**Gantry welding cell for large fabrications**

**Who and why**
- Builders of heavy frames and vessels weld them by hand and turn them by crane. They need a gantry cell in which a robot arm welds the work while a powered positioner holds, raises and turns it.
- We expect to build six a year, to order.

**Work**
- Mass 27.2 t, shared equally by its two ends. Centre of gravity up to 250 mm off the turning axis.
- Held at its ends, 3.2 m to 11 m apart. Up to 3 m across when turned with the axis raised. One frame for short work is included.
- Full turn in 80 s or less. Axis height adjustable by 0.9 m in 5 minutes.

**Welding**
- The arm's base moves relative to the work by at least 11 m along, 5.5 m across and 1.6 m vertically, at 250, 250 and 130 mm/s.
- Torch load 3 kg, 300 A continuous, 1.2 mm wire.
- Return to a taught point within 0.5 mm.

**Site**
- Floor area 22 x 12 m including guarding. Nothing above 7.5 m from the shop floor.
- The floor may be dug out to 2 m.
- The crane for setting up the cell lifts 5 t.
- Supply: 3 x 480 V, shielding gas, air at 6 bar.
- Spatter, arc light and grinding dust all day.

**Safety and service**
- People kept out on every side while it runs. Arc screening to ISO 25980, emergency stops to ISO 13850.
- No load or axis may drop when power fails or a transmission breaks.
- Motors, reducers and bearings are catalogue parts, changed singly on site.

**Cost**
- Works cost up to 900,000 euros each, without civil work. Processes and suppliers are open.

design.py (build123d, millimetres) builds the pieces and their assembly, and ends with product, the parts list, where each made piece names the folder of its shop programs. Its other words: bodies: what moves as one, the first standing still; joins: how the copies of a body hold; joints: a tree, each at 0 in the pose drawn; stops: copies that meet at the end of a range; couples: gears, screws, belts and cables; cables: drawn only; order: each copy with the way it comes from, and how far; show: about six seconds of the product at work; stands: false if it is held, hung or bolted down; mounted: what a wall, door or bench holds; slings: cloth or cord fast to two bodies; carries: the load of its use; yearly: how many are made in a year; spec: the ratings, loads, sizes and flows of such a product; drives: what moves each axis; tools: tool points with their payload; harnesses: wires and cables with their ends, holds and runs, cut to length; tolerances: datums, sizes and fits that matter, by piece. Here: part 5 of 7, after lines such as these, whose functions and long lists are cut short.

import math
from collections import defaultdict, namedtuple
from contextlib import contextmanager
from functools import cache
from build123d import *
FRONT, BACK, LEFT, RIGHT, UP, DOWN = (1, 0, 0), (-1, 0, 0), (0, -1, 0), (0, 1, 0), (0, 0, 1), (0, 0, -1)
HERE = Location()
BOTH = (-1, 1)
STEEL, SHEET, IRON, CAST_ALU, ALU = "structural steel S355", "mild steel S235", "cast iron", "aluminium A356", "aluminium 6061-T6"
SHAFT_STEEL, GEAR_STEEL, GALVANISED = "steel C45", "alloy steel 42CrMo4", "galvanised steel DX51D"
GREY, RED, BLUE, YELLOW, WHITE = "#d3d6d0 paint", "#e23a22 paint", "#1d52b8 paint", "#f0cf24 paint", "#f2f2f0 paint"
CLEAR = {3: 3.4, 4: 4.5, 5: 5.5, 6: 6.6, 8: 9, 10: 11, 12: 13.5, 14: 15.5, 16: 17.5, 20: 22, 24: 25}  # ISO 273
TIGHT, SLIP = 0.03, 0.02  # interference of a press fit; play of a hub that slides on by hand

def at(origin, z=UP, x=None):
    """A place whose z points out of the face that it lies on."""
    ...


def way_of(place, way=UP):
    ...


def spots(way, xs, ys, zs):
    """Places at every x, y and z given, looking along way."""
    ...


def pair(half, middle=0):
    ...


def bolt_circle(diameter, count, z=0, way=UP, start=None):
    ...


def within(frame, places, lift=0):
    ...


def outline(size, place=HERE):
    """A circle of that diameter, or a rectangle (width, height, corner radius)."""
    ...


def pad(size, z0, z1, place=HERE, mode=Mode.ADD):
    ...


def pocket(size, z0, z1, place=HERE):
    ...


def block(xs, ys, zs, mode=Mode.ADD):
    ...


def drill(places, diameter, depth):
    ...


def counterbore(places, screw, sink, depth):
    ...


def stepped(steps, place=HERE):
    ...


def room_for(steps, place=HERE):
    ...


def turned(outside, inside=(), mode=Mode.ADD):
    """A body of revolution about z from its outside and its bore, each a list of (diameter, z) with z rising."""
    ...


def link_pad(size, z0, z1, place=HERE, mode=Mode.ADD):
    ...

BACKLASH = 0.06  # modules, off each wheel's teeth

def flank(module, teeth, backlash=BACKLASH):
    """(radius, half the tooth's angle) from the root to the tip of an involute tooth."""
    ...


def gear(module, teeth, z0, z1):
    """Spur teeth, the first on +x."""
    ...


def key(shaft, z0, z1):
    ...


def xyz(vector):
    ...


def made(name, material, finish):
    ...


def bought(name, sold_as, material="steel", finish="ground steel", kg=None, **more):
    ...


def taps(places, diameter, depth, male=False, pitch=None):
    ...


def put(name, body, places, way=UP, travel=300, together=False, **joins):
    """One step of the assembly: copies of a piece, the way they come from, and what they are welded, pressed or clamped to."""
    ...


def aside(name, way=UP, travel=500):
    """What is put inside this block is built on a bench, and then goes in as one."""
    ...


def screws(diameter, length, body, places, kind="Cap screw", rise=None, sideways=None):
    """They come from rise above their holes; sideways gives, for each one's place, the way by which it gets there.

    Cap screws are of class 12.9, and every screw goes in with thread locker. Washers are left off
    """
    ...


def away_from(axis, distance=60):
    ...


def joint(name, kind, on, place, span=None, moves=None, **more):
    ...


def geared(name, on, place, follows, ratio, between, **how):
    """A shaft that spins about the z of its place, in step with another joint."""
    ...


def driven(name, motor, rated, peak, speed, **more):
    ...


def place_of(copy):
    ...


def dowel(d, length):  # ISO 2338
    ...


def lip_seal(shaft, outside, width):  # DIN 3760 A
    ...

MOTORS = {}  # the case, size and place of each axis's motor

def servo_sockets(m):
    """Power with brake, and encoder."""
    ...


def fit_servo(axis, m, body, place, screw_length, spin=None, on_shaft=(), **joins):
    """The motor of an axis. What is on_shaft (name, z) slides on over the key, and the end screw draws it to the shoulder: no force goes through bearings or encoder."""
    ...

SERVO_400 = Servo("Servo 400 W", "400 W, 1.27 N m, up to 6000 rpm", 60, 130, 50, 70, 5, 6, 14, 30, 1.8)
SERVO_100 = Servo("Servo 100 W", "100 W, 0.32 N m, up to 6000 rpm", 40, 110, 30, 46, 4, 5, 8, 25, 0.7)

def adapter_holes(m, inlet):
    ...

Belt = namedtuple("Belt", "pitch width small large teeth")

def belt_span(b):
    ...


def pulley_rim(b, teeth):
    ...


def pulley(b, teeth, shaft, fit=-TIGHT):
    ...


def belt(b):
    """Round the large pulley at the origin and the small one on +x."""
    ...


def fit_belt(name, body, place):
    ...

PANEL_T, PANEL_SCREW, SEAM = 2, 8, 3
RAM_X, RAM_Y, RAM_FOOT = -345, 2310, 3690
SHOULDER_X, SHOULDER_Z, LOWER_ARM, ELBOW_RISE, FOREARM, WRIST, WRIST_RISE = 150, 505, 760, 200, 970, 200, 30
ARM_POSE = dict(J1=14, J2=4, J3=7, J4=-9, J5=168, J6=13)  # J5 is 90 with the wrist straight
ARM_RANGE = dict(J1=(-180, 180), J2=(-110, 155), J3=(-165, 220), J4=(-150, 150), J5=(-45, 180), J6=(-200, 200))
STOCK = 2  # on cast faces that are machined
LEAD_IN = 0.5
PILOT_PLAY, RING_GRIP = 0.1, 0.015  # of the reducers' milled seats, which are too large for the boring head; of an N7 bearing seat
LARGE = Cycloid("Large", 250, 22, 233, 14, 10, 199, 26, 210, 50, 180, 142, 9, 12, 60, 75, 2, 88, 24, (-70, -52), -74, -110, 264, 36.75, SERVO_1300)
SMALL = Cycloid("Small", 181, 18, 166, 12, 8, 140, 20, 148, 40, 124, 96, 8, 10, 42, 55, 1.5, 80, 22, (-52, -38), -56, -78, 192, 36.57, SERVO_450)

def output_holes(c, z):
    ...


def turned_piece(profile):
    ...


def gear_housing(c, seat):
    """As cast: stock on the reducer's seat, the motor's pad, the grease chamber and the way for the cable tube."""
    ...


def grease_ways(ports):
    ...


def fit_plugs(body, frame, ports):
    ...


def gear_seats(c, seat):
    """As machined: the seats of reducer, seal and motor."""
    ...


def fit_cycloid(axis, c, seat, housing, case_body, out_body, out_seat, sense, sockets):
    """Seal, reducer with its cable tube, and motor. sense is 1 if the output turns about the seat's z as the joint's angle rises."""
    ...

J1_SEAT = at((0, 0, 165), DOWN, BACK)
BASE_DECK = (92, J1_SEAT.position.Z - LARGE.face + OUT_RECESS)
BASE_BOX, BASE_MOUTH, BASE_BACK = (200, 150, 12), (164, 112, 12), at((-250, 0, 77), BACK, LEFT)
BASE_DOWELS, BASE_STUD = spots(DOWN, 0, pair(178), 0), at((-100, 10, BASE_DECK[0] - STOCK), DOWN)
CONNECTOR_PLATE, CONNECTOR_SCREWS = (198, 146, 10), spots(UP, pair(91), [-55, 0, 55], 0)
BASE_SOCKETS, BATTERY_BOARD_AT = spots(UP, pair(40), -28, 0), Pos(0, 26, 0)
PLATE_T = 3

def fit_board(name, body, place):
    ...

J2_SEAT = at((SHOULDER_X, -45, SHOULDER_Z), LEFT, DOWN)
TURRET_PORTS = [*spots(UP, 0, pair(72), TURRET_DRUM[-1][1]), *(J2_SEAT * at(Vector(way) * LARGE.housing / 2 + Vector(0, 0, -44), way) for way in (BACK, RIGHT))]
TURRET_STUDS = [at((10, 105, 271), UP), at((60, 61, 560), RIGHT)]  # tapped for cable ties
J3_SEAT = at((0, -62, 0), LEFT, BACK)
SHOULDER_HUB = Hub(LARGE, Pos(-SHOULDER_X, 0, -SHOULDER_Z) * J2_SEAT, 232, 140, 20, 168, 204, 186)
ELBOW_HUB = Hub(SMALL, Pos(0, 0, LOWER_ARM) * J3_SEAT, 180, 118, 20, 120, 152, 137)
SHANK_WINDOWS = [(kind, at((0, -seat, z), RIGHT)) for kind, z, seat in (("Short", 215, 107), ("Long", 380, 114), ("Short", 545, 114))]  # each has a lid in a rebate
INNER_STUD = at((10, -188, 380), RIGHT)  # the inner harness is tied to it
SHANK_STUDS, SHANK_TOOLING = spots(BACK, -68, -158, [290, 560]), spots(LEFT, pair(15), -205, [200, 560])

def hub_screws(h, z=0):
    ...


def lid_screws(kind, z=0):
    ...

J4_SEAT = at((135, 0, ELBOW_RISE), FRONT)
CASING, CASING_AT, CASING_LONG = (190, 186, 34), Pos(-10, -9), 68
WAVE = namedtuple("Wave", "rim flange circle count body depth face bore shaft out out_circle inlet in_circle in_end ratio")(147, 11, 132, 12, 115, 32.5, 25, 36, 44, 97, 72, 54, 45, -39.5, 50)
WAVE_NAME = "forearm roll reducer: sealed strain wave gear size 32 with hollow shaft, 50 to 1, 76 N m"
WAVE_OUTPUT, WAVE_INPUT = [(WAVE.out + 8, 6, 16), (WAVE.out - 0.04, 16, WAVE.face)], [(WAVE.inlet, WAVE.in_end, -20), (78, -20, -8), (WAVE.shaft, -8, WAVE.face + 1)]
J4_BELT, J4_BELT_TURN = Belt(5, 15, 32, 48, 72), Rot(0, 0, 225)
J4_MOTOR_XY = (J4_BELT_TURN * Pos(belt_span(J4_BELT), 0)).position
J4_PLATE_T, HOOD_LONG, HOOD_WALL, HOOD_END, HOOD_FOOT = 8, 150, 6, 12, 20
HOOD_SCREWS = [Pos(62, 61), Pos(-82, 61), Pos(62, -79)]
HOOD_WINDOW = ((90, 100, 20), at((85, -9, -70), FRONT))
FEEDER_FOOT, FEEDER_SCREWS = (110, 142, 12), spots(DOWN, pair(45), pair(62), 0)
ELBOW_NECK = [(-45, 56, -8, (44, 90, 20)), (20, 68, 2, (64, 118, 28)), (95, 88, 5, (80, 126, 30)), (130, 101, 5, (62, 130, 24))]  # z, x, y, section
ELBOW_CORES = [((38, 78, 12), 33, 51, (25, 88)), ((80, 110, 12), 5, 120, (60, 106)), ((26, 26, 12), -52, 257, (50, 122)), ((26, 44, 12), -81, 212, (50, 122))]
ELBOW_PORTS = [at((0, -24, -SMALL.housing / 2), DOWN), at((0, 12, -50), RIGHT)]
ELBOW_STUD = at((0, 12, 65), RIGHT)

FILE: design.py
def elbow_casting():
    with BuildPart() as elbow:
        pad(SMALL.housing, SMALL.back + 4, 0, J3_SEAT)
        fillet(elbow.edges().sort_by(Axis.Y)[-1], 16)
        loft([outline(size, Pos(x, y, z)) for z, x, y, size in ELBOW_NECK])
        pocket((CASING[0] + 10, CASING[1] + 6), -300, -CASING_LONG - STOCK, J4_SEAT * CASING_AT)
        pad(CASING, -CASING_LONG - STOCK, 0, J4_SEAT * CASING_AT)
        fillet(elbow.faces().sort_by(Axis.X)[-1].edges(), 5)
        pad(WAVE.rim + 3, 0, STOCK, J4_SEAT)
        gear_housing(SMALL, J3_SEAT)
        link_pad((56, 33, belt_span(J4_BELT)), -CASING_LONG - STOCK, -WAVE.depth - 1, J4_SEAT * J4_BELT_TURN, Mode.SUBTRACT)  # belt chamber
        pocket(WAVE.body - 6, -CASING_LONG, STOCK, J4_SEAT)
        for size, y, z, span in ELBOW_CORES:
            pocket(size, *span, at((0, y, z), FRONT))
    return elbow.part


@made("Elbow", CAST_ALU, BLUE)
def make_elbow():
    with BuildPart() as elbow:
        add(elbow_casting())
        gear_seats(SMALL, J3_SEAT)
        pocket(WAVE.rim + 5, 0, STOCK, J4_SEAT)
        pocket(WAVE.body, -WAVE.depth - 2, 0, J4_SEAT)
        drill(within(J4_SEAT, bolt_circle(WAVE.circle, WAVE.count)), 5, 16)
        pocket((CASING[0] + 2, CASING[1] + 2, CASING[2]), -CASING_LONG - STOCK, -CASING_LONG, J4_SEAT * CASING_AT)
        drill([J4_SEAT * p * at((0, 0, -CASING_LONG), DOWN) for p in HOOD_SCREWS], 8, 26)
        drill([ELBOW_STUD], 6, 14)
        grease_ways(ELBOW_PORTS)
    return elbow.part


@made("J4 motor plate", ALU, BLUE)
def make_j4_motor_plate():
    with BuildPart() as plate:
        pad(CASING, 0, J4_PLATE_T, CASING_AT)
        pocket(62, 0, J4_PLATE_T)
        pocket(SERVO_400.pilot + 0.5, 0, J4_PLATE_T, Pos(J4_MOTOR_XY))
        drill(adapter_holes(SERVO_400, Pos(J4_MOTOR_XY)), SERVO_400.screw, J4_PLATE_T)
        drill(within(HERE, HOOD_SCREWS, J4_PLATE_T), 11, J4_PLATE_T)  # wide, to tension the belt
    return plate.part


def elbow_hood_casting():
    with BuildPart() as hood:
        pad(CASING, 2 - HOOD_LONG, STOCK, CASING_AT)
        fillet(hood.faces().sort_by(Axis.Z)[0].edges(), 12)
        pad(FEEDER_FOOT, -HOOD_LONG - STOCK, 4 - HOOD_LONG)
        pocket((CASING[0] - 2 * HOOD_WALL, CASING[1] - 2 * HOOD_WALL, CASING[2] - HOOD_WALL - 2), HOOD_END - HOOD_LONG, STOCK, CASING_AT)
        for boss in HOOD_SCREWS:
            pad(32, HOOD_END - HOOD_LONG, STOCK, boss)
            pocket(19, -HOOD_LONG - STOCK, -HOOD_FOOT, boss)
        pocket(44, -HOOD_LONG - STOCK, 0)  # torch cable
        pocket(HOOD_WINDOW[0], -12, 5, HOOD_WINDOW[1])
    return hood.part


@made("Elbow hood", CAST_ALU, BLUE)
def make_elbow_hood():
    with BuildPart() as hood:
        add(elbow_hood_casting())
        pocket((220, 220), 0, STOCK)
        pocket((220, 220), -HOOD_LONG - STOCK, -HOOD_LONG)
        drill(HOOD_SCREWS, CLEAR[8], HOOD_FOOT)
        drill(within(Pos(0, 0, -HOOD_LONG), FEEDER_SCREWS), 6, HOOD_END)
    return hood.part


@bought("J4 reducer housing", WAVE_NAME, finish=BLUE, kg=3.06)
def make_j4_reducer_housing():
    with BuildPart() as housing:
        pad(WAVE.body - 0.04, -WAVE.depth, WAVE.face - 5)
        pad(WAVE.rim, 0, WAVE.flange)
        room_for(WAVE_OUTPUT + WAVE_INPUT)
        drill(bolt_circle(WAVE.circle, WAVE.count, WAVE.flange), CLEAR[5], WAVE.flange)
    return housing.part


@bought("J4 reducer output", WAVE_NAME, kg=0.9, threads=taps(bolt_circle(WAVE.out_circle, WAVE.count, WAVE.face), 5, 10))
def make_j4_reducer_output():
    with BuildPart() as output:
        stepped(WAVE_OUTPUT)
        room_for(WAVE_INPUT[2:])
        drill(bolt_circle(WAVE.out_circle, WAVE.count, WAVE.face), 5, 10)
    return output.part


@bought("J4 wave generator", WAVE_NAME, kg=0.4, threads=taps(bolt_circle(WAVE.in_circle, 6, WAVE.in_end, DOWN), 4, 9))
def make_j4_wave_generator():
    with BuildPart() as generator:
        stepped(WAVE_INPUT)
        pocket(WAVE.bore, WAVE.in_end, WAVE.face + 1)
        drill(bolt_circle(WAVE.in_circle, 6, WAVE.in_end, DOWN), 4, 9)
    return generator.part


@bought("J4 large pulley", "timing pulley HTD 5M, 48 teeth, 15 mm belt, bore 36, six holes", "aluminium", "aluminium")
def make_j4_large_pulley():
    with BuildPart() as wheel:
        pulley_rim(J4_BELT, J4_BELT.large)
        pocket(WAVE.bore, 0, J4_BELT.width + 4)
        drill(bolt_circle(WAVE.in_circle, 6, 0, DOWN), CLEAR[4], J4_BELT.width + 4)
    return wheel.part


@bought("J4 small pulley", "timing pulley HTD 5M, 32 teeth, 15 mm belt, bore 14, keyway", "aluminium", "aluminium")
def make_j4_small_pulley():
    return pulley(J4_BELT, J4_BELT.small, SERVO_400.shaft)


@bought("J4 belt", "timing belt HTD 5M, 15 wide, 360 long", "rubber", "black rubber")
def make_j4_belt():
    return belt(J4_BELT)


ROOT_RIM, ROOT_T, ROOT_PILOT, ROOT_CIRCLE, LINER = 150, 14, 84, 136, 34
ROOT_DOWELS = bolt_circle(ROOT_CIRCLE, 2, ROOT_T, start=0)
ROOT_X = J4_SEAT.position.X + WAVE.face + ROOT_T
FOREARM_FLANGE = ([(ROOT_RIM - 1, -3), (ROOT_RIM, -2.5), (ROOT_RIM, ROOT_T - 0.5), (ROOT_RIM - 1, ROOT_T), (ROOT_PILOT, ROOT_T), (ROOT_PILOT, ROOT_T + 2.5), (ROOT_PILOT - 1, ROOT_T + 3)],
                  [(WAVE.out + 1, -3), (WAVE.out, -2.5), (WAVE.out, 0), (WAVE.shaft + 3, 0), (WAVE.shaft + 3, 2), (LINER - TIGHT, 2), (LINER - TIGHT, ROOT_T + 2.5), (LINER + 1, ROOT_T + 3)])
CABLE_LINER = ([(LINER - 1, -91), (LINER, -90), (LINER, ROOT_T + 3)], [(LINER - 2, -91), (LINER - 3, -90.5), (LINER - 3, ROOT_T + 2.5), (LINER - 2, ROOT_T + 3)])


@made("Forearm flange", ALU, BLUE)
def make_forearm_flange():
    with BuildPart() as flange:
        turned(*FOREARM_FLANGE)
        counterbore(bolt_circle(WAVE.out_circle, WAVE.count, ROOT_T + 3), 5, 5, ROOT_T + 3)
        drill(bolt_circle(ROOT_CIRCLE, 8, ROOT_T), 6, ROOT_T + 3)
        drill(ROOT_DOWELS, 5 - TIGHT, ROOT_T + 3)
    return flange.part


@bought("Root dowel", "ISO2338 5x20")
def make_root_dowel():
    return dowel(5, 20)


@made("Cable liner", ALU, "aluminium")
def make_cable_liner():  # keeps the cables off the spinning wave generator
    return turned_piece(CABLE_LINER)


@bought("Wire feeder", "four-roll robot wire feeder 42 V 100 W, flange mounted", "aluminium", "black plastic", 6)
def make_wire_feeder():
    with BuildPart() as feeder:
        pad((150, 170, 25), -215, -60)
        fillet(feeder.faces().filter_by(Axis.Z).edges(), 12)
        pad(FEEDER_FOOT, -8, 0)
        pad(64, -60, -8)  # torch connection
        pad(76, -96, -70, at((0, -30, -165), FRONT))  # motor
        for z in (-110, -165):  # pressure knobs
            pad(28, 80, 112, at((30, 0, z), LEFT))
        pad((110, 110, 15), 70, 84, at((0, 0, -137), FRONT))  # door over the rolls
        pad(30, -250, -215)  # wire inlet
        drill(within(HERE, FEEDER_SCREWS, 8), CLEAR[6], 8)
    return feeder.part


# ---- Forearm. Each cheek has a frame on the J5 axis: z out of the cheek, x toward the elbow.
CHEEK, FORK = 64, (46, 64, 450)
J5_CHEEK, J6_CHEEK = at((FOREARM, -CHEEK, 0), LEFT, BACK), at((FOREARM, CHEEK, 0), RIGHT, BACK)
FOREARM_TUBE = [(ROOT_X + 10, (112, 112, 44)), (410, (112, 112, 44)), (450, (124, 132, 24)), (520, (124, 132, 24)), (560, (110, 112, 30))]
FOREARM_BORE = [(ROOT_X - STOCK, (86, 86, 42)), (ROOT_X + 20, (86, 86, 42)), (ROOT_X + 40, (96, 96, 36)), (420, (96, 96, 36)), (455, (70, 100, 25)), (490, (70, 100, 25))]
FORK_SLOT, FORK_ROOT, J6_EAR, EAR_ROOT = 32, 600, 53, 850
WRIST_BELT, MOTOR_RISE, PULLEY_Z = Belt(3, 9, 24, 24, 309), 33, 4
WRIST_BELT_TURN = Rot(0, 0, math.degrees(math.asin(MOTOR_RISE / belt_span(WRIST_BELT))))
WRIST_MOTOR_AT = Pos((WRIST_BELT_TURN * Pos(belt_span(WRIST_BELT), 0, -8)).position)
MOTOR_BAY = [((60, 110, 6), Pos(433, 0)), ((88, 100, 6), Pos(447, 0))]
CHEEK_POCKETS, CHEEK_WALL = [((29, 42, 260), J5_CHEEK * Pos(85, 0)), ((33, 42, 180), J6_CHEEK * Pos(165, 0))], 9
MOTOR_PLATE, MOTOR_PLATE_T, MOTOR_PLATE_AT = (114, 42, 6), 4, Pos(21, 0)
MOTOR_RECESS = (MOTOR_PLATE[0] + 4, MOTOR_PLATE[1] + 1, 6)
MOTOR_PLATE_SCREWS, MOTOR_PLATE_STUD = spots(UP, pair(51), -8, 0), at((58, 10, 0), DOWN)
COVER, COVER_ROOM, COVER_HIGH, COVER_SINK = (43, 61, 450), (30, 50, 440), 23, 11
COVER_SCREWS = [at((x, side * y, 0)) for x, y in ((60, 39), (220, 46), (380, 52.5)) for side in BOTH]
FLAT = namedtuple("Flat", "rim flange circle count body sink out out_circle ratio")(80, 7, 72, 8, 62, 14, 54, 46, 80)
FLAT_NAME = "strain wave reducer, short unit 17, 80 to 1, 22 N m, 43 N m peak, with crossed roller bearing and input shaft"
J5_EAR = (19, 31)
FLAT_OUTPUT = [(FLAT.out, J5_EAR[1] - CHEEK, -27), (FLAT.out + 4, -27, -21)]
FLAT_INPUT = [(40, -20.5, -13), (8, -13, PULLEY_Z + 13)]
TRUNNION_RIM, TRUNNION_SINK, TRUNNION_CIRCLE = 54, 4, 40
DRIVER_WAY = 5  # with the wrist straight, a driver reaches the ear's screws through the other cheek and ear


def ear_screws(z, way=UP):
    """In a cheek's frame: the six places of eight that are clear of the J6 gearbox."""
    return [place for place in bolt_circle(FLAT.out_circle, 8, z, way) if place.position.X > -FLAT.out_circle / 4]


def forearm_casting():
    with BuildPart() as fork:
        link_pad(FORK, -2 * CHEEK, 0, J5_CHEEK)
        fillet(fork.faces().filter_by(Axis.Y).edges(), 2.5)
        link_pad(COVER, -2 * CHEEK - STOCK, STOCK, J5_CHEEK)
    with BuildPart() as forearm:
        loft([outline(size, at((x, 0, 0), FRONT)) for x, size in FOREARM_TUBE], ruled=True)
        pad(ROOT_RIM, -STOCK, ROOT_T, at((ROOT_X, 0, 0), FRONT))
        add(fork.part)
        loft([outline(size, at((x, 0, 0), FRONT)) for x, size in FOREARM_BORE], ruled=True, mode=Mode.SUBTRACT)
        for size, place in MOTOR_BAY:
            pocket(size, -2 * CHEEK - STOCK, STOCK, J5_CHEEK * place)
        for size, place in CHEEK_POCKETS:
            link_pad(size, FORK_SLOT + CHEEK_WALL - CHEEK, STOCK, place, Mode.SUBTRACT)
        pocket(FLAT.body - 6, -CHEEK, STOCK, J5_CHEEK)
        pocket((56, 84, 24), 540, FORK_ROOT + 40, at((0, 0, 0), FRONT))
        pocket((600, 2 * FORK_SLOT, 28), -80, 80, Pos(FORK_ROOT + 300, 0))
        pocket((300, 2 * FORK_SLOT, 20), -80, 80, Pos(EAR_ROOT + 150, J6_EAR + 1 - FORK_SLOT))
    return forearm.part


@made("Forearm", CAST_ALU, BLUE)
def make_forearm():
    root = at((ROOT_X, 0, 0), FRONT)
    with BuildPart() as forearm:
        add(forearm_casting())
        pocket(ROOT_RIM, -STOCK, 0, root)
        drill(within(root, ROOT_DOWELS), 5 + TIGHT, ROOT_T)
        drill(within(root, bolt_circle(ROOT_CIRCLE, 8, ROOT_T)), CLEAR[6], ROOT_T)
        for cheek in (J5_CHEEK, J6_CHEEK):
            link_pad(FORK, 0, STOCK, cheek, Mode.SUBTRACT)
            seat = cheek * WRIST_MOTOR_AT * MOTOR_PLATE_AT
            pocket(MOTOR_RECESS, 0, 10, seat)
            drill(within(seat, MOTOR_PLATE_SCREWS), 4, 13)
            drill(within(cheek, COVER_SCREWS), 4, 13)
        pocket(FLAT.rim + 2, -FLAT.sink, 0, J5_CHEEK)
        pocket(FLAT.body, FORK_SLOT - CHEEK, 0, J5_CHEEK)
        drill(within(J5_CHEEK, bolt_circle(FLAT.circle, FLAT.count, -FLAT.sink)), 3, 11)
        pocket(TRUNNION_RIM + 1, -TRUNNION_SINK, 0, J6_CHEEK)
        pocket(25, -12, 0, J6_CHEEK)
        drill(within(J6_CHEEK, bolt_circle(TRUNNION_CIRCLE, 4, -TRUNNION_SINK)), 3, 8)
        drill(within(J6_CHEEK, ear_screws(0)), DRIVER_WAY, 12)
    return forearm.part


def belt_cover_casting():
    with BuildPart() as cover:
        link_pad(COVER, -STOCK, COVER_HIGH)
        fillet(cover.faces().sort_by(Axis.Z)[-1].edges(), 13)
        link_pad(COVER_ROOM, -STOCK, COVER_HIGH - 4, mode=Mode.SUBTRACT)
    return cover.part


@made("Belt cover", CAST_ALU, BLUE)
def make_belt_cover():
    with BuildPart() as cover:
        add(belt_cover_casting())
        link_pad(FORK, -STOCK, 0, mode=Mode.SUBTRACT)
        counterbore(within(HERE, COVER_SCREWS, COVER_HIGH), 4, COVER_SINK, COVER_HIGH)
    return cover.part


@made("Wrist motor plate", SHEET, "zinc steel")
def make_wrist_motor_plate():  # its slots tension the belt
    with BuildPart() as plate:
        pad(MOTOR_PLATE, 0, MOTOR_PLATE_T, MOTOR_PLATE_AT)
        pocket(SERVO_100.pilot + 0.4, 0, MOTOR_PLATE_T)
        pocket((24, 26, 5), 0, MOTOR_PLATE_T, Pos(37, 0))
        drill([MOTOR_PLATE_STUD], 6, MOTOR_PLATE_T)
        for slot in within(MOTOR_PLATE_AT, MOTOR_PLATE_SCREWS):
            pocket((5.5, 4.5, 2.2), 0, MOTOR_PLATE_T, slot)
        drill(adapter_holes(SERVO_100, Rot(0, 0, -90)), SERVO_100.screw, MOTOR_PLATE_T)
    return plate.part


WRIST_SHAFT, WRIST_BORE, GRUB, SHAFT_FLAT = 8, 8.02, 3, 0.5  # wheels slide on; each has a key, or its set screw stands on a flat
PULLEY_GRUB, MITRE_GRUB, PINION_GRUB = (at((0, radius, z), RIGHT) for radius, z in ((WRIST_SHAFT / 2 + 5, 6.5), (WRIST_SHAFT / 2 + GRUB, 17), (3 + GRUB, 7)))


@bought("Wrist pulley", "timing pulley HTD 3M, 24 teeth, 9 mm belt, bore 8, keyway, tapped M3", "aluminium", "aluminium", threads=taps([PULLEY_GRUB], GRUB, 5))
def make_wrist_pulley():
    with BuildPart() as wheel:
        add(pulley(WRIST_BELT, WRIST_BELT.large, WRIST_SHAFT))
        pocket(WRIST_BORE, 0, WRIST_BELT.width + 4)
        pocket(GRUB, -6, 3, PULLEY_GRUB)
    return wheel.part


def shaft_flat(diameter, z0, z1):
    block(pair(diameter), (diameter / 2 - SHAFT_FLAT, diameter), (z0, z1), Mode.SUBTRACT)


def fit_wheel(name, body, place, way, flat=0):
    """A pulley or mitre gear, and its set screw."""
    wheel = put(name, body, place, way, 30)
    grub, length = (PULLEY_GRUB, 5) if name == "Wrist pulley" else (MITRE_GRUB, GRUB)
    screws(GRUB, length, body, within(place, [grub], -flat), "Set screw", 12)
    return wheel


@bought("Wrist belt", "timing belt HTD 3M, 9 wide, 927 long", "rubber", "black rubber")
def make_wrist_belt():
    return belt(WRIST_BELT)


@bought("J5 reducer housing", FLAT_NAME, kg=0.3)
def make_j5_reducer_housing():
    with BuildPart() as housing:
        pad(FLAT.body - 0.04, FORK_SLOT + 1 - CHEEK, -FLAT.sink)
        pad(FLAT.rim, -FLAT.sink, FLAT.flange - FLAT.sink)
        room_for(FLAT_OUTPUT + FLAT_INPUT + [(40, -22, -20)])
        drill(bolt_circle(FLAT.circle, FLAT.count, FLAT.flange - FLAT.sink), CLEAR[3], FLAT.flange)
    return housing.part


@bought("J5 reducer output", FLAT_NAME, kg=0.15, threads=taps(bolt_circle(FLAT.out_circle, 8, J5_EAR[1] - CHEEK, DOWN), 4, 10))
def make_j5_reducer_output():
    with BuildPart() as output:
        stepped(FLAT_OUTPUT)
        pad(19.96, J5_EAR[1] - CHEEK - 3, J5_EAR[1] - CHEEK)  # pilot
        drill(bolt_circle(FLAT.out_circle, 8, J5_EAR[1] - CHEEK, DOWN), 4, 10)
    return output.part


@bought("J5 wave generator", FLAT_NAME, kg=0.07)
def make_j5_wave_generator():
    with BuildPart() as generator:
        stepped(FLAT_INPUT)
        key(8, PULLEY_Z + 1, PULLEY_Z + 12)
    return generator.part


# ---- Wrist: the J5 axis is y
J6_MODULE, J6_PINION, J6_WHEEL, J6_GEARBOX, MITRE_TEETH = 1, 20, 70, 10, 20
SHAFT_Y = round(math.sqrt((J6_MODULE * (J6_PINION + J6_WHEEL) / 2) ** 2 - WRIST_RISE**2), 2)
SHAFT_LINE, SHAFT_BORE_END, EAR_D, MITRE_ROOM = at((0, SHAFT_Y, 0), FRONT), -12, 72, (32, 15.5)
MITRE_WAY, MITRE_HUB = 22, 20  # the gearbox stops on the step down to the mitre gear's way
REAMER_STOCK, REAMER_SHORT = 0.5, 0.6  # the reamer ends short of that step
DRILL_POINT = [[(0.02, -6.6), (MITRE_WAY, 0), (MITRE_WAY, 1)]]
RING_FACE, RING_D, RING_LONG, RING_CIRCLE = at((WRIST - 22, 0, WRIST_RISE), FRONT), 120, 54, 105
CAP_DEEP, CAP_GAP = 10, 0.2  # the cap is the flange bearing's unbroken seat, and clamps its outer ring into a pilot in the wrist
CAP_SEAT = RING_FACE * Pos(0, 0, -CAP_DEEP)
RING_SCREWS = bolt_circle(RING_CIRCLE, 6, start=-12)
J6_BEARING, PIVOT_BEARING, MITRE_BEARING, PINION_BEARING = (60, 90, 13), (25, 37, 7), (8, 16, 5), (12, 24, 6)
TOOL_BORE, TOOL_CIRCLE, CLAMP_CIRCLE = 42, 76, 51
J6_MESH = (-27, -16)  # the teeth, from the ring's face
REAR_SEAL, REAR_SEAL_Z, GEAR_SPIGOT = (48, 62, 8), -44, -9  # the spigot centres the ring gear in the bearing's bore
TOOL_DOWEL, TOOL_DOWEL_AT = (4, 12), Pos(0, TOOL_CIRCLE / 2)
MITRE_BEARINGS_Z = [round(SHAFT_Y + MITRE_HUB - CHEEK + k * MITRE_BEARING[2], 2) for k in range(3)]  # between the mitre gear's hub and the trunnion's lip
GEARBOX_SPAN, PINION_AT, PINION_SEAT = (24, 80), 82, 50
TRUNNION = ([(24, -18), (24.99, -17.5), (24.99, -TRUNNION_SINK), (TRUNNION_RIM, -TRUNNION_SINK), (TRUNNION_RIM, -0.5), (TRUNNION_RIM - 1, 0), (26, 0), (24, 2)],
            [(17, -18), (MITRE_BEARING[1] - RING_GRIP, -17.5), (MITRE_BEARING[1] - RING_GRIP, MITRE_BEARINGS_Z[2]), (14, MITRE_BEARINGS_Z[2]), (14, 2)])
MITRE_SPACER = ([(10, MITRE_BEARINGS_Z[2]), (10, 0.5), (12, 1.5), (12, PULLEY_Z)], [(8.1, MITRE_BEARINGS_Z[2]), (8.1, PULLEY_Z)])
MITRE_JOURNAL = WRIST_SHAFT + 0.006  # k5, ground
GEARBOX_GRUB = at((sum(GEARBOX_SPAN) / 2, SHAFT_Y, -PINION_BEARING[1] / 2 - 8), DOWN)
MITRE_SHAFT = [[(7, SHAFT_Y + 8 - CHEEK), (MITRE_JOURNAL, SHAFT_Y + 8.5 - CHEEK), (MITRE_JOURNAL, PULLEY_Z + 12.5), (7, PULLEY_Z + 13)]]
MITRE_FLATS = [pair(2.5, z) for z in (SHAFT_Y - CHEEK + MITRE_GRUB.position.Z, PULLEY_Z + PULLEY_GRUB.position.Z)]
PINION_SHAFT = ([(11, 0), (11.8, 0.4), (11.8, PINION_SEAT - 2), (12.01, PINION_SEAT - 1), (12.01, PINION_SEAT + 6), (15, PINION_SEAT + 6), (15, 68), (22, 68), (22, 81)], [(7, 0), (5.98, 0.5), (5.98, 15)])
SPIGOT_D = J6_BEARING[0] - 0.02  # g6, ground after hardening
RING_GEAR = ([(REAR_SEAL[0] - 2, REAR_SEAL_Z - 1), (REAR_SEAL[0], REAR_SEAL_Z + 1), (REAR_SEAL[0], J6_MESH[0]), (72, J6_MESH[0]), (72, J6_MESH[1]), (66, J6_MESH[1]), (66, -J6_BEARING[2]), (SPIGOT_D, -J6_BEARING[2]), (SPIGOT_D, GEAR_SPIGOT - LEAD_IN), (59, GEAR_SPIGOT)],
             [(TOOL_BORE + 2, REAR_SEAL_Z - 1), (TOOL_BORE, REAR_SEAL_Z), (TOOL_BORE, GEAR_SPIGOT)])
TOOL_FLANGE = ([(59, GEAR_SPIGOT + CAP_GAP), (60.01, GEAR_SPIGOT + CAP_GAP + LEAD_IN), (60.01, 0), (66, 0), (68, 2), (68, 12), (84, 12), (84, 21.5), (83, 22)], [(TOOL_BORE, GEAR_SPIGOT + CAP_GAP), (TOOL_BORE, 21.5), (TOOL_BORE + 1, 22)])
BEARING_CAP = ([(RING_D - 1, CAP_GAP - CAP_DEEP), (RING_D, CAP_GAP - CAP_DEEP + LEAD_IN), (RING_D, 8), (RING_D - 4, 10)],
               [(J6_BEARING[1] + 1, CAP_GAP - CAP_DEEP), (J6_BEARING[1] - RING_GRIP, CAP_GAP - CAP_DEEP + LEAD_IN), (J6_BEARING[1] - RING_GRIP, 0), (80, 0), (80, 9.5), (81, 10)])


def wrist_casting():
    with BuildPart() as wrist:
        pad(RING_D, -RING_LONG, STOCK - CAP_DEEP, RING_FACE)
        fillet(wrist.edges().sort_by(Axis.X)[0], 16)
        pad(EAR_D, J5_EAR[0], J5_EAR[1] + STOCK, at((0, 0, 0), LEFT))
        pad(EAR_D, 16, J6_EAR + STOCK, at((0, 0, 0), RIGHT))
        loft([outline((11, high, 4), at((x, -y, z), FRONT)) for x, y, z, high in ((10, 25, 2, 60), (70, 25, 14, 44), (105, 25.5, 22, 48), (136, 34, 28, 60))], ruled=True)
        loft([outline((36, high, 16), at((x, SHAFT_Y + 1, z), FRONT)) for x, z, high in ((10, 0, 62), (70, 5, 48), (145, 12, 62))])
        pocket(50, -RING_LONG - 6, 0, RING_FACE)
        pocket(78, J6_MESH[0] - 8, STOCK, RING_FACE)
    return wrist.part


@made("Wrist", CAST_ALU, BLUE)
def make_wrist():
    pivot = at((0, J6_EAR, 0), RIGHT)
    with BuildPart() as wrist:
        add(wrist_casting())
        pocket(RING_D, 0, STOCK, CAP_SEAT)
        pocket(J6_BEARING[1], -J6_BEARING[2], 0, RING_FACE)
        pocket(REAR_SEAL[1], REAR_SEAL_Z, 0, RING_FACE)
        drill(within(CAP_SEAT, RING_SCREWS), 4, 14)
        pocket(PINION_BEARING[1], GEARBOX_SPAN[0] + REAMER_SHORT, WRIST, SHAFT_LINE)
        pocket(PINION_BEARING[1] - REAMER_STOCK, GEARBOX_SPAN[0], WRIST, SHAFT_LINE)
        pocket(MITRE_WAY, SHAFT_BORE_END, WRIST, SHAFT_LINE)
        with Locations(SHAFT_LINE * Pos(0, 0, SHAFT_BORE_END)):
            add(turned_piece(DRILL_POINT), mode=Mode.SUBTRACT)
        pocket(EAR_D + 2, 0, STOCK, pivot)
        pocket(PIVOT_BEARING[1] - RING_GRIP, -PIVOT_BEARING[2], 0, pivot)
        drill([pivot], *MITRE_ROOM)
        pocket(5, -9, 6, GEARBOX_GRUB)
        ear = Pos(-FOREARM, 0, 0) * J5_CHEEK * Pos(0, 0, J5_EAR[1] - CHEEK)
        pocket(EAR_D + 2, 0, STOCK, ear)
        drill([ear], 20, J5_EAR[1] - J5_EAR[0])
        drill(within(ear, ear_screws(0)), CLEAR[4], J5_EAR[1] - J5_EAR[0])
        drill(within(pivot * Rot(0, 0, 180), ear_screws(0)), DRIVER_WAY, J6_EAR)
    return wrist.part


@made("Trunnion", SHAFT_STEEL, "blackened steel")
def make_trunnion():
    with BuildPart() as trunnion:
        turned(*TRUNNION)
        drill(bolt_circle(TRUNNION_CIRCLE, 4), CLEAR[3], TRUNNION_SINK)
    return trunnion.part


@made("Mitre shaft", SHAFT_STEEL, "bright steel")
def make_mitre_shaft():
    with BuildPart() as shaft:
        turned(*MITRE_SHAFT)
        for span in MITRE_FLATS:
            shaft_flat(WRIST_SHAFT, *span)
    return shaft.part


@made("Mitre spacer", SHAFT_STEEL, "bright steel")
def make_mitre_spacer():
    return turned_piece(MITRE_SPACER)


@bought("Mitre gear", "mitre gear module 1, 20 teeth, bore 8, tapped M3, hardened steel", threads=taps([MITRE_GRUB], GRUB, GRUB))
def make_mitre_gear():
    """The cones' apex is the origin."""
    radius, lean, small_end = J6_MODULE * MITRE_TEETH / 2, math.sqrt(0.5), 0.7
    half = flank(J6_MODULE, MITRE_TEETH / lean, 2 * BACKLASH)
    heel = [Vector(radius + (r * math.cos(t) - radius / lean) * lean, side * r * math.sin(t), radius - (r * math.cos(t) - radius / lean) * lean) for side in BOTH for r, t in ([(half[0][0] - 0.5, half[0][1])] + half[1:])[::-side]]
    with BuildPart() as tooth:
        loft([Face(Wire.make_polygon([p * f for p in heel])) for f in (small_end, 1)], ruled=True)
    with BuildPart() as wheel:
        turned([(12.4, 7.4), (18.6, 11.1), (14, 13.4), (14, MITRE_HUB - 1), (10, MITRE_HUB)], [(WRIST_BORE, 7.4), (WRIST_BORE, MITRE_HUB)])
        drill([MITRE_GRUB], GRUB, GRUB + 1)
        with PolarLocations(0, MITRE_TEETH):
            add(tooth.part)
    return wheel.part


J6_GEARBOX_NAME = "planetary gearbox 24 mm, 10 to 1, 1.5 N m, flatted shafts at both ends"
J6_GEARBOX_IN, J6_GEARBOX_OUT = [(8, 8, 40), (18, 40, 50.5)], [(18, 51, 66), (6, 66, PINION_AT + 12)]


@bought("J6 gearbox case", J6_GEARBOX_NAME, kg=0.1)
def make_j6_gearbox_case():
    with BuildPart() as case:
        pad(PINION_BEARING[1] - 0.02, GEARBOX_SPAN[0] + 1, GEARBOX_SPAN[1])
        chamfer(case.edges().filter_by(GeomType.CIRCLE), 0.3)
        pad(PINION_BEARING[1] - 1, GEARBOX_SPAN[0], GEARBOX_SPAN[0] + 1)
        room_for(J6_GEARBOX_IN + J6_GEARBOX_OUT + [(18, 50, 51)])
    return case.part


@bought("J6 gearbox input", J6_GEARBOX_NAME, kg=0.02)
def make_j6_gearbox_input():
    with BuildPart() as shaft:
        stepped(J6_GEARBOX_IN)
        shaft_flat(WRIST_SHAFT, 0, MITRE_HUB)
    return shaft.part


@bought("J6 gearbox output", J6_GEARBOX_NAME, kg=0.03)
def make_j6_gearbox_output():
    with BuildPart() as shaft:
        stepped(J6_GEARBOX_OUT)
        shaft_flat(J6_GEARBOX_OUT[1][0], PINION_AT + 4, J6_GEARBOX_OUT[1][2])
    return shaft.part


@made("Pinion shaft", GEAR_STEEL, "bright steel")
def make_pinion_shaft():
    outside, bore = PINION_SHAFT
    with BuildPart() as shaft:
        turned(outside[:-2], bore)
        gear(J6_MODULE, J6_PINION, outside[-2][1], outside[-1][1])
        drill([PINION_GRUB], GRUB, GRUB + 1)
    return shaft.part


@made("Ring gear", GEAR_STEEL, "bright steel")
def make_ring_gear():
    outside, bore = RING_GEAR
    with BuildPart() as wheel:
        gear(J6_MODULE, J6_WHEEL, *J6_MESH)
        turned(outside[:3])
        turned(outside[5:])
        turned(bore, mode=Mode.SUBTRACT)
        drill(bolt_circle(CLAMP_CIRCLE, 6, GEAR_SPIGOT), 3, 14)
    return wheel.part


@made("Tool flange", SHAFT_STEEL, "blackened steel")
def make_tool_flange():
    with BuildPart() as flange:
        turned(*TOOL_FLANGE)
        counterbore(bolt_circle(CLAMP_CIRCLE, 6, 22), 3, 12, 36)
        drill(bolt_circle(TOOL_CIRCLE, 6, 22, start=0), 4, 10)
        drill([TOOL_DOWEL_AT * Pos(0, 0, 22)], TOOL_DOWEL[0] - TIGHT, 10)
    return flange.part


@bought("Tool dowel", "ISO2338 4x12")
def make_tool_dowel():  # clocks the torch, and marks the zero of J6
    return dowel(*TOOL_DOWEL)


@made("Bearing cap", ALU, BLUE)
def make_bearing_cap():
    with BuildPart() as cap:
        turned(*BEARING_CAP)
        counterbore(within(HERE, RING_SCREWS, 10), 4, 5, 10 + CAP_DEEP)
    return cap.part


@bought("Flange seal", "radial shaft seal 68 x 80 x 7, NBR", "rubber NBR", "black rubber")
def make_flange_seal():
    return lip_seal(68, 80, 7)


@bought("Rear wrist seal", "radial shaft seal DIN 3760 A 48 x 62 x 8, NBR", "rubber NBR", "black rubber")
def make_rear_wrist_seal():
    return lip_seal(*REAR_SEAL)


BEARINGS = {"Flange bearing": ("crossed roller bearing 60 x 90 x 13", J6_BEARING), "Pivot bearing": ("sealed deep groove ball bearing 25 x 37 x 7", PIVOT_BEARING), "Mitre bearing": ("sealed deep groove ball bearing 8 x 16 x 5", MITRE_BEARING), "Pinion bearing": ("sealed deep groove ball bearing 12 x 24 x 6", PINION_BEARING)}


def fit_bearing(name, place, way, travel, outer, inner):
    """outer, inner: the body of each ring, and the copy that it is pressed into or onto."""
    for ring, (body, seat) in (("outer", outer), ("inner", inner)):
        bought(f"{name} {ring}", BEARINGS[name][0], "bearing steel")
        put(f"{name} {ring}", body, place, way, travel, together=ring == "inner", press=seat)


# ---- Torch: on the tool flange, along +z
SENSOR, TORCH_BODY, NECK_D, NECK_BEND, NECK_RADIUS, NECK_START, NOZZLE = (86, 75), (62, 215), 20, 35, 110, 265, 95
TORCH_NAME = "water-cooled robot MIG torch 500 A, 35 degree neck, with collision sensor"
NOZZLE_AT = Pos(NECK_RADIUS, 0, NECK_START) * Rot(0, NECK_BEND, 0) * Pos(-NECK_RADIUS, 0, 0)


@bought("Collision sensor", TORCH_NAME, "aluminium", "aluminium", 0.8)
def make_collision_sensor():
    with BuildPart() as sensor:
        turned([(TOOL_BORE - 0.1, -3), (TOOL_BORE - 0.1, 0), (SENSOR[0], 0), (SENSOR[0], 48), (66, 52), (66, SENSOR[1])])
        counterbore(bolt_circle(TOOL_CIRCLE, 6, 52, start=0), 4, 40, 52)
        pocket(TOOL_DOWEL[0] + 0.02, 0, 7, TOOL_DOWEL_AT)
    return sensor.part


@bought("Torch body", TORCH_NAME, "PA6-GF30", "black plastic", 0.7)
def make_torch_body():
    return turned_piece([[(66, SENSOR[1]), (66, 92), (TORCH_BODY[0], 96), (TORCH_BODY[0], 170), (46, 185), (46, 205), (34, TORCH_BODY[1])]])


@bought("Torch neck", TORCH_NAME, "copper", "#6e4f38 paint", 0.6)
def make_torch_neck():
    with BuildPart() as neck:
        pad(NECK_D, TORCH_BODY[1], NECK_START)
        revolve(outline(NECK_D, Pos(0, 0, NECK_START)), Axis((NECK_RADIUS, 0, NECK_START), RIGHT), NECK_BEND)
        stepped([(NECK_D, 0, 20), (27, 20, NOZZLE - 20)], NOZZLE_AT)
        loft([outline(d, NOZZLE_AT * Pos(0, 0, z)) for d, z in ((27, NOZZLE - 20), (19, NOZZLE))])
        pocket(15, NOZZLE - 15, NOZZLE, NOZZLE_AT)
        pad(7, NOZZLE - 15, NOZZLE, NOZZLE_AT)  # contact tip
    return neck.part


@bought("Tie stud", "cable tie pillar 10 x 45, stud M6", "steel", "zinc steel", threads=taps([HERE], 6, 8, True))
def make_tie_stud():
    with BuildPart() as stud:
        with BuildSketch():
            RegularPolygon(5, 6, major_radius=False)
        extrude(amount=45)
        pad(6, -8, 0)
    return stud.part


# ---- The links as they hang
BASE_AT = Pos(RAM_X, RAM_Y, RAM_FOOT) * Rot(180, 0, 0)
TURRET_AT = BASE_AT * Rot(0, 0, ARM_POSE["J1"])
LOWER_AT = TURRET_AT * Pos(SHOULDER_X, 0, SHOULDER_Z) * Rot(0, ARM_POSE["J2"], 0)
ELBOW_AT = LOWER_AT * Pos(0, 0, LOWER_ARM) * Rot(0, -ARM_POSE["J3"], 0)

FOREARM_AT = ELBOW_AT * Pos(0, 0, ELBOW_RISE) * Rot(ARM_POSE["J4"], 0, 0)
WRIST_AT = FOREARM_AT * Pos(FOREARM, 0, 0) * Rot(0, 90 - ARM_POSE["J5"], 0)
FEEDER_AT = ELBOW_AT * J4_SEAT * Pos(0, 0, -CASING_LONG - J4_PLATE_T - HOOD_LONG)
TORCH_TURN = 90  # the neck bends toward the wrist's back
TORCH_AT = WRIST_AT * RING_FACE * Pos(0, 0, 22) * Rot(0, 0, TORCH_TURN + ARM_POSE["J6"])


def build_wrist():
    ring, line, out = WRIST_AT * RING_FACE, WRIST_AT * SHAFT_LINE, way_of(WRIST_AT, FRONT)
    flange = TORCH_AT * Pos(0, 0, -22)
    toward = math.degrees(math.atan2(-WRIST_RISE, SHAFT_Y))  # from the ring gear to its pinion
    mesh = toward + 180 + 180 / J6_PINION - (TORCH_TURN + ARM_POSE["J6"] - toward) * J6_WHEEL / J6_PINION
    wrist = put("Wrist", "wrist", WRIST_AT)
    fit_bearing("Pivot bearing", WRIST_AT * at((0, J6_EAR - PIVOT_BEARING[2], 0), RIGHT), way_of(WRIST_AT, RIGHT), 30, ("wrist", wrist), ("forearm", "Trunnion-1"))
    put("Rear wrist seal", "wrist", ring * Pos(0, 0, REAR_SEAL_Z), out, 60, press=wrist)
    with aside("J6 cartridge", out, 200):
        put("J6 gearbox case", "wrist", line)
        inlet = put("J6 gearbox input", "J6 gearbox", line, together=True)
        outlet = put("J6 gearbox output", "J6 pinion", line * Rot(0, 0, mesh), together=True)
        mitre = fit_wheel("Mitre gear", "J6 gearbox", line, -out, SHAFT_FLAT)
        with aside("J6 pinion shaft", out, 30):
            pinion = put("Pinion shaft", "J6 pinion", line * Pos(0, 0, PINION_AT) * Rot(0, 0, mesh), press=outlet)
            fit_bearing("Pinion bearing", line * Pos(0, 0, PINION_AT + PINION_SEAT), -out, 70, ("wrist", []), ("J6 pinion", pinion))  # its outer ring floats: the gearbox locates the shaft
        screws(GRUB, GRUB, "J6 pinion", within(place_of(pinion), [PINION_GRUB], -SHAFT_FLAT), "Set screw", 12)
    screws(5, 8, "wrist", [WRIST_AT * GEARBOX_GRUB], "Set screw", 20)
    with aside("J6 output", out, 50):
        spindle = put("Tool flange", "torch", flange)
        put("Tool dowel", "torch", TORCH_AT * TOOL_DOWEL_AT * Pos(0, 0, -7), out, 20, press=spindle)
        with aside("sealed cap", -out, 40):
            cap = put("Bearing cap", "wrist", ring)
            put("Flange seal", "wrist", ring * Pos(0, 0, 2), out, 20, press=cap)
            fit_bearing("Flange bearing", ring * Pos(0, 0, -J6_BEARING[2]), -out, 30, ("wrist", cap), ("torch", spindle))
        wheel = put("Ring gear", "torch", flange, -out, 30)
        screws(3, 30, "torch", within(flange, bolt_circle(CLAMP_CIRCLE, 6, 10)))
    screws(4, 25, "wrist", within(ring, RING_SCREWS, 5))
    geared("J6 pinion", "wrist", line, "J6", -J6_WHEEL / J6_PINION, [pinion, wheel])
    geared("J6 gearbox", "wrist", line, "J6 pinion", J6_GEARBOX, [inlet, outlet], unit=True)
    return mitre


def fit_wrist_motor(axis, cheek, large, follows):
    motor, out = cheek * WRIST_MOTOR_AT, way_of(cheek)
    with aside(axis + " motor on its plate", out, 130):
        put("Wrist motor plate", "forearm", motor)
        if axis == "J5":
            put("Tie stud", "forearm", motor * MOTOR_PLATE_STUD, -out, 30)
        case, rotor, _ = fit_servo(axis, SERVO_100, "forearm", motor * Rot(0, 0, -90), 10)
        small = fit_wheel("Wrist pulley", axis + " rotor", place_of(rotor) * Pos(0, 0, PULLEY_Z - WRIST_MOTOR_AT.position.Z), out)
    screws(4, 12, "forearm", within(motor * MOTOR_PLATE_AT, MOTOR_PLATE_SCREWS, MOTOR_PLATE_T))
    loop = fit_belt("Wrist belt", "forearm", cheek * Pos(0, 0, PULLEY_Z) * WRIST_BELT_TURN)
    geared(axis + " rotor", "forearm", motor, follows, WRIST_BELT.large / WRIST_BELT.small, [small, large], belt=loop)
    return case, rotor


def build_forearm():
    near, far = FOREARM_AT * J5_CHEEK, FOREARM_AT * J6_CHEEK
    ear, shaft = WRIST_AT * Pos(-FOREARM, 0, 0) * J5_CHEEK, WRIST_AT * at((0, CHEEK, 0), RIGHT) * Rot(0, 0, 180 / MITRE_TEETH)
    put("Forearm", "forearm", FOREARM_AT)
    with aside("wrist", way_of(FOREARM_AT, FRONT), 150):
        driven_mitre = build_wrist()
    with aside("J5 reducer", way_of(near), 50):
        put("J5 reducer housing", "forearm", near)
        output = put("J5 reducer output", "wrist", ear, together=True)
        generator = put("J5 wave generator", "J5 wave generator", near, together=True)
        j5_pulley = fit_wheel("Wrist pulley", "J5 wave generator", near * Pos(0, 0, PULLEY_Z), way_of(near))
    screws(3, 14, "forearm", within(near, bolt_circle(FLAT.circle, FLAT.count, FLAT.flange - FLAT.sink)))
    screws(4, 20, "wrist", within(ear, ear_screws(J5_EAR[0] - CHEEK, DOWN)), sideways=away_from(ear))
    with aside("J6 trunnion", way_of(far), 50):
        trunnion = put("Trunnion", "forearm", far)
        for z in MITRE_BEARINGS_Z[1::-1]:
            fit_bearing("Mitre bearing", far * Pos(0, 0, z), -way_of(far), 30, ("forearm", trunnion), ("J6 mitre shaft", "Mitre shaft-1"))
        with aside("mitre shaft", -way_of(far), 50):
            put("Mitre shaft", "J6 mitre shaft", shaft)
            mitre = fit_wheel("Mitre gear", "J6 mitre shaft", shaft * Pos(0, 0, SHAFT_Y - CHEEK), -way_of(far), SHAFT_FLAT)
        put("Mitre spacer", "J6 mitre shaft", shaft, way_of(far), 30)
        j6_pulley = fit_wheel("Wrist pulley", "J6 mitre shaft", shaft * Pos(0, 0, PULLEY_Z), way_of(far), SHAFT_FLAT)
    screws(3, 10, "forearm", within(far, bolt_circle(TRUNNION_CIRCLE, 4)))
    geared("J5 wave generator", "forearm", near, "J5", -FLAT.ratio, [generator, output], unit=True)
    geared("J6 mitre shaft", "wrist", far, "J6 gearbox", -1, [mitre, driven_mitre])
    driven("J5", fit_wrist_motor("J5", near, j5_pulley, "J5 wave generator"), 18.5, 43, 410)
    driven("J6", fit_wrist_motor("J6", far, j6_pulley, "J6 mitre shaft"), 5, 8, 610, **{"with": "J5"})


def build_elbow():
    seat, out = ELBOW_AT * J4_SEAT, way_of(ELBOW_AT, FRONT)
    turning, rear = seat * Rot(0, 0, ARM_POSE["J4"]), seat * Pos(0, 0, -CASING_LONG - J4_PLATE_T)
    pulley_z = WAVE.in_end - J4_BELT.width - 4
    elbow = put("Elbow", "elbow", ELBOW_AT)
    fit_plugs("elbow", ELBOW_AT, ELBOW_PORTS)
    put("Tie stud", "elbow", ELBOW_AT * ELBOW_STUD, way_of(ELBOW_AT, RIGHT), 90)
    driven("J3", fit_cycloid("J3", SMALL, ELBOW_AT * J3_SEAT, elbow, "elbow", "lower arm", LOWER_AT * ELBOW_HUB.seat, -1, 180), 265, 660, 185)
    put("J4 reducer housing", "elbow", seat, out, 60)
    output = put("J4 reducer output", "forearm", turning, together=True)
    generator = put("J4 wave generator", "J4 wave generator", seat, together=True)
    screws(5, 20, "elbow", within(seat, bolt_circle(WAVE.circle, WAVE.count, WAVE.flange)))
    large = put("J4 large pulley", "J4 wave generator", seat * Pos(0, 0, pulley_z), -out, 50)
    screws(4, 25, "J4 wave generator", within(seat, bolt_circle(WAVE.in_circle, 6, pulley_z, DOWN)))
    with aside("J4 motor on its plate", -out, 50):
        put("J4 motor plate", "elbow", rear)
        case, rotor, _ = fit_servo("J4", SERVO_400, "elbow", rear * Pos(J4_MOTOR_XY) * Rot(0, 0, -90), 14)
        small = put("J4 small pulley", "J4 rotor", place_of(rotor) * Pos(0, 0, pulley_z + CASING_LONG + J4_PLATE_T), out, 40, press=rotor)
    loop = fit_belt("J4 belt", "elbow", seat * Pos(0, 0, pulley_z) * J4_BELT_TURN)
    put("Elbow hood", "elbow", rear, -out, 160)
    screws(8, 45, "elbow", [rear * p * at((0, 0, -HOOD_FOOT), DOWN) for p in HOOD_SCREWS])
    with aside("forearm flange", out, 110):
        flange = put("Forearm flange", "forearm", turning * Pos(0, 0, WAVE.face))
        put("Cable liner", "forearm", turning * Pos(0, 0, WAVE.face), out, 100, press=flange)
        put("Root dowel", "forearm", within(turning, ROOT_DOWELS, WAVE.face - 12), out, 30, press=flange)
    screws(5, 20, "forearm", within(turning, bolt_circle(WAVE.out_circle, WAVE.count, WAVE.face + ROOT_T - 2)))
    geared("J4 wave generator", "elbow", seat, "J4", -WAVE.ratio, [generator, output], unit=True)
    geared("J4 rotor", "elbow", rear * Pos(J4_MOTOR_XY), "J4 wave generator", J4_BELT.large / J4_BELT.small, [small, large], belt=loop)
    driven("J4", (case, rotor), 33, 95, 410)  # 1.9 N m reach the wave generator, and up to 1.2 go into its seals and grease


def build_arm():
    back, side = BASE_AT * BASE_BACK, way_of(LOWER_AT, LEFT)
    for name, on, moves, place in (("J1", "ram", "turret", TURRET_AT * Pos(J1_SEAT.position)), ("J2", "turret", "lower arm", LOWER_AT * at((0, 0, 0), RIGHT)), ("J3", "lower arm", "elbow", ELBOW_AT * at((0, 0, 0), LEFT)),
                                   ("J4", "elbow", "forearm", ELBOW_AT * J4_SEAT), ("J5", "forearm", "wrist", WRIST_AT * at((0, 0, 0), LEFT)), ("J6", "wrist", "torch", TORCH_AT)):
        joint(name, "hinge", on, place, [end - ARM_POSE[name] for end in ARM_RANGE[name]], moves)
    turret = put("Turret", "turret", TURRET_AT)
    fit_plugs("turret", TURRET_AT, TURRET_PORTS)
    for stud in within(TURRET_AT, TURRET_STUDS):
        put("Tie stud", "turret", stud, way_of(stud), 30)
    driven("J1", fit_cycloid("J1", LARGE, TURRET_AT * J1_SEAT, turret, "turret", "ram", BASE_AT * J1_SEAT, 1, 0), 900, 2450, 197)
    driven("J2", fit_cycloid("J2", LARGE, TURRET_AT * J2_SEAT, turret, "turret", "lower arm", LOWER_AT * SHOULDER_HUB.seat, -1, 180), 900, 2450, 175)
    put("Arm base", "ram", BASE_AT, UP, 200)
    screws(LARGE.out_screw, 40, "ram", within(BASE_AT * J1_SEAT, output_holes(LARGE, J1_SEAT.position.Z - BASE_DECK[0])))
    put("Tie stud", "ram", BASE_AT * BASE_STUD, UP, 120)
    put("Lower arm", "lower arm", LOWER_AT, side, 150)
    put("Tie stud", "lower arm", within(LOWER_AT, SHANK_STUDS), way_of(LOWER_AT, BACK), 30)
    put("Tie stud", "lower arm", LOWER_AT * INNER_STUD, -side, 120)
    screws(LARGE.out_screw, 40, "lower arm", within(LOWER_AT * SHOULDER_HUB.seat, output_holes(LARGE, LARGE.face + SHOULDER_HUB.web)))
    with aside("elbow", -side, 150):
        build_elbow()
    screws(SMALL.out_screw, 35, "lower arm", within(LOWER_AT * ELBOW_HUB.seat, output_holes(SMALL, SMALL.face + ELBOW_HUB.web)))
    with aside("forearm", way_of(ELBOW_AT, FRONT), 50):
        build_forearm()
    screws(6, 30, "forearm", within(FOREARM_AT * at((ROOT_X, 0, 0), FRONT), bolt_circle(ROOT_CIRCLE, 8, ROOT_T)), sideways=away_from(ELBOW_AT * J4_SEAT))
    with aside("connector plate", BACK, 80):
        put("Connector plate", "ram", back)
        put("Base socket", "ram", within(back, BASE_SOCKETS, PLATE_T), BACK, 30)
        put("Socket nut", "ram", within(back, BASE_SOCKETS, -5), FRONT, 30)
        fit_board("Battery board", "ram", back * BATTERY_BOARD_AT * Rot(0, 180, 0))
    screws(5, 14, "ram", within(back, CONNECTOR_SCREWS, PLATE_T))
    for name, h in (("Shoulder cover", SHOULDER_HUB), ("Elbow cover", ELBOW_HUB)):
        put(name, "lower arm", LOWER_AT * h.seat * Pos(0, 0, h.outer), side, 50)
        screws(5, 14, "lower arm", within(LOWER_AT * h.seat, hub_screws(h, h.outer + PLATE_T)))
    for kind, seat in SHANK_WINDOWS:
        put(kind + " shank lid", "lower arm", LOWER_AT * seat, -side, 20)
        screws(4, 8, "lower arm", within(LOWER_AT * seat, lid_screws(kind, PANEL_T)), "Button screw", 20)
    for cheek in within(FOREARM_AT, (J5_CHEEK, J6_CHEEK)):
        put("Belt cover", "forearm", cheek, way_of(cheek), 50)
        screws(4, 20, "forearm", within(cheek, COVER_SCREWS, COVER_HIGH - COVER_SINK))
    put("Wire feeder", "elbow", FEEDER_AT, way_of(FEEDER_AT, DOWN), 50)
    screws(6, 20, "elbow", within(FEEDER_AT, FEEDER_SCREWS, 8), sideways=away_from(FEEDER_AT))
    put("Collision sensor", "torch", TORCH_AT, way_of(TORCH_AT), 50)
    put("Torch body", "torch", TORCH_AT, together=True)
    put("Torch neck", "torch", TORCH_AT, together=True)
    screws(4, 20, "torch", within(TORCH_AT, bolt_circle(TOOL_CIRCLE, 6, 12, start=0)), rise=62, sideways=away_from(TORCH_AT))


# ======================================================================================================================
# Wiring
# ======================================================================================================================
FREE_LENGTHS = {  # of each harness, run by run
    "Arm": [195, 195, 185, 435, 235, 280, 160, 210, 335, 710, 625, 215, 260, 252, 285, 712, 34, 75, 100, 120],
    "Torch cable": [1325],
    "Floor": [860, 840, 860, 855, 860, 845, 870, 515, 430, 490, 650, 7491, 690, 850, 1275, 1275, 1275, 2545, 1580, 2920, 515, 730, 185, 3980, 2060, 895, 1045, 2130, 2135, 1800, 1450, 595, 615, 1020, 1220, 1210, 5815, 4820, 3810, 4200, 695, 980, 940, 1285, 1360, 1540, 1545, 2720, 1450, 595, 615, 1020, 1220, 1210],
    "Bridge": [1065, 1045, 1035, 1080, 1040, 1055, 1080, 1035, 795, 1485, 1490, 1120, 3660, 2335, 675, 975, 1960, 1235, 3060, 1110, 1490, 2085, 2100, 2340, 6672, 720, 1185, 1350, 875, 770, 790, 1305, 895, 1335, 2100, 620, 610, 560, 755, 525, 1535, 1365, 895, 960, 1270, 2150, 280, 1200, 1275],
    "Far drive": [1170, 1185, 1450],
    "Pendant": [8000],
    "Frame earth": [200],
    "Track earth near 1": [660],
    "Track earth near 2": [185],
    "Track earth near 3": [185],
    "Track earth far 1": [660],
    "Track earth far 2": [185],
    "Track earth far 3": [185],
    "Drum booster": [2685],
    "Flow switch": [285],
    "Cleaner": [1380],
    "Weld control": [295],
    "Cooler supply": [455],
    "Switches": [80],
    "Cam switch 1": [175],
    "Cam switch 2": [290],
}
HARNESSES = []


class Harness:
    """Points and ways are given in frame, which may be changed as the harness goes on from link to link; the places of ends are the cell's."""

    def __init__(self, name, after=None, frame=HERE):
        self.frame, self.lengths = frame, iter(FREE_LENGTHS[name])
        self.ends, self.holds, self.runs, self.wires, self.cables = {}, {}, [], [], []
        HARNESSES.append({"name": name, **({"after": after} if after else {}), "ends": self.ends, "holds": self.holds, "runs": self.runs, "wires": self.wires, "cables": self.cables})

    def end(self, key, copy, by, place, **more):
        self.ends[key] = {**({"on": copy} if copy else {}), "by": by, "at": xyz(place.position), "out": xyz(way_of(place)), "row": xyz(way_of(place, FRONT)), **more}
        return key

    def hold(self, key, copy, point, along):
        """A cable tie on that copy, or without one a loose breakout."""
        self.holds[key] = {**({"tie": copy} if copy else {}), "at": self.via(point)[0], "along": xyz(way_of(self.frame, along).normalized())}
        return key

    def via(self, *points):
        return [xyz((self.frame * Pos(point)).position) for point in points]

    def run(self, start, points, end, **how):
        self.runs.append({"via": [start, next(self.lengths), *points, end], **how})

    def cable(self, kind, d, start, end, cores=(), **more):
        """cores: net, colour, amps. They take the next free pins at both ends."""
        first = [1 + sum(len(cable.get("cores", ())) for cable in self.cables if key in (cable["from"], cable["to"])) for key in (start, end)]
        listed = [[net, str(first[0] + k), str(first[1] + k), colour, amps] for k, (net, colour, amps) in enumerate(cores)]
        self.cables.append({"kind": kind, "d": d, "from": start, "to": end, **({"cores": listed} if cores else {}), **more})

    def motor(self, axis, plugs, **more):
        case, m, place = MOTORS[axis]
        return [self.end(f"{axis} {what}", case, plug, place * socket, keyed=f"coded insert and sleeve {axis} {what}", **more) for what, plug, socket in zip(("power", "encoder"), plugs, servo_sockets(m))]


def power_cores(axis, amps, brake_size=""):
    return [*((f"{axis}_{phase}", colour, amps) for phase, colour in zip("UVW", ("brown", "black", "grey"))), ("PE", "green-yellow", 0), (axis + "_BRAKE", "white" + brake_size, 0.8), ("0V_BRAKE", "blue" + brake_size, 0.8)]


def encoder_cores(axis):
    return [("+5V", "red", 0.14), ("0V", "black", 0.14), (axis + "_D+", "yellow", 0.02), (axis + "_D-", "green", 0.02), ("VBAT", "orange", 0.001), ("GND", "violet", 0.001)]


# ---- Inside the arm: fine-stranded wires in braid through the hollow reducers. Each encoder has two twisted pairs under a screen, which is earthed at the base's socket
ARM_WIRES = dict(J1=("AWG16", 8), J2=("AWG16", 8), J3=("AWG20", 3.8), J4=("AWG22", 2.6), J5=("AWG24", 0.9), J6=("AWG24", 0.9))
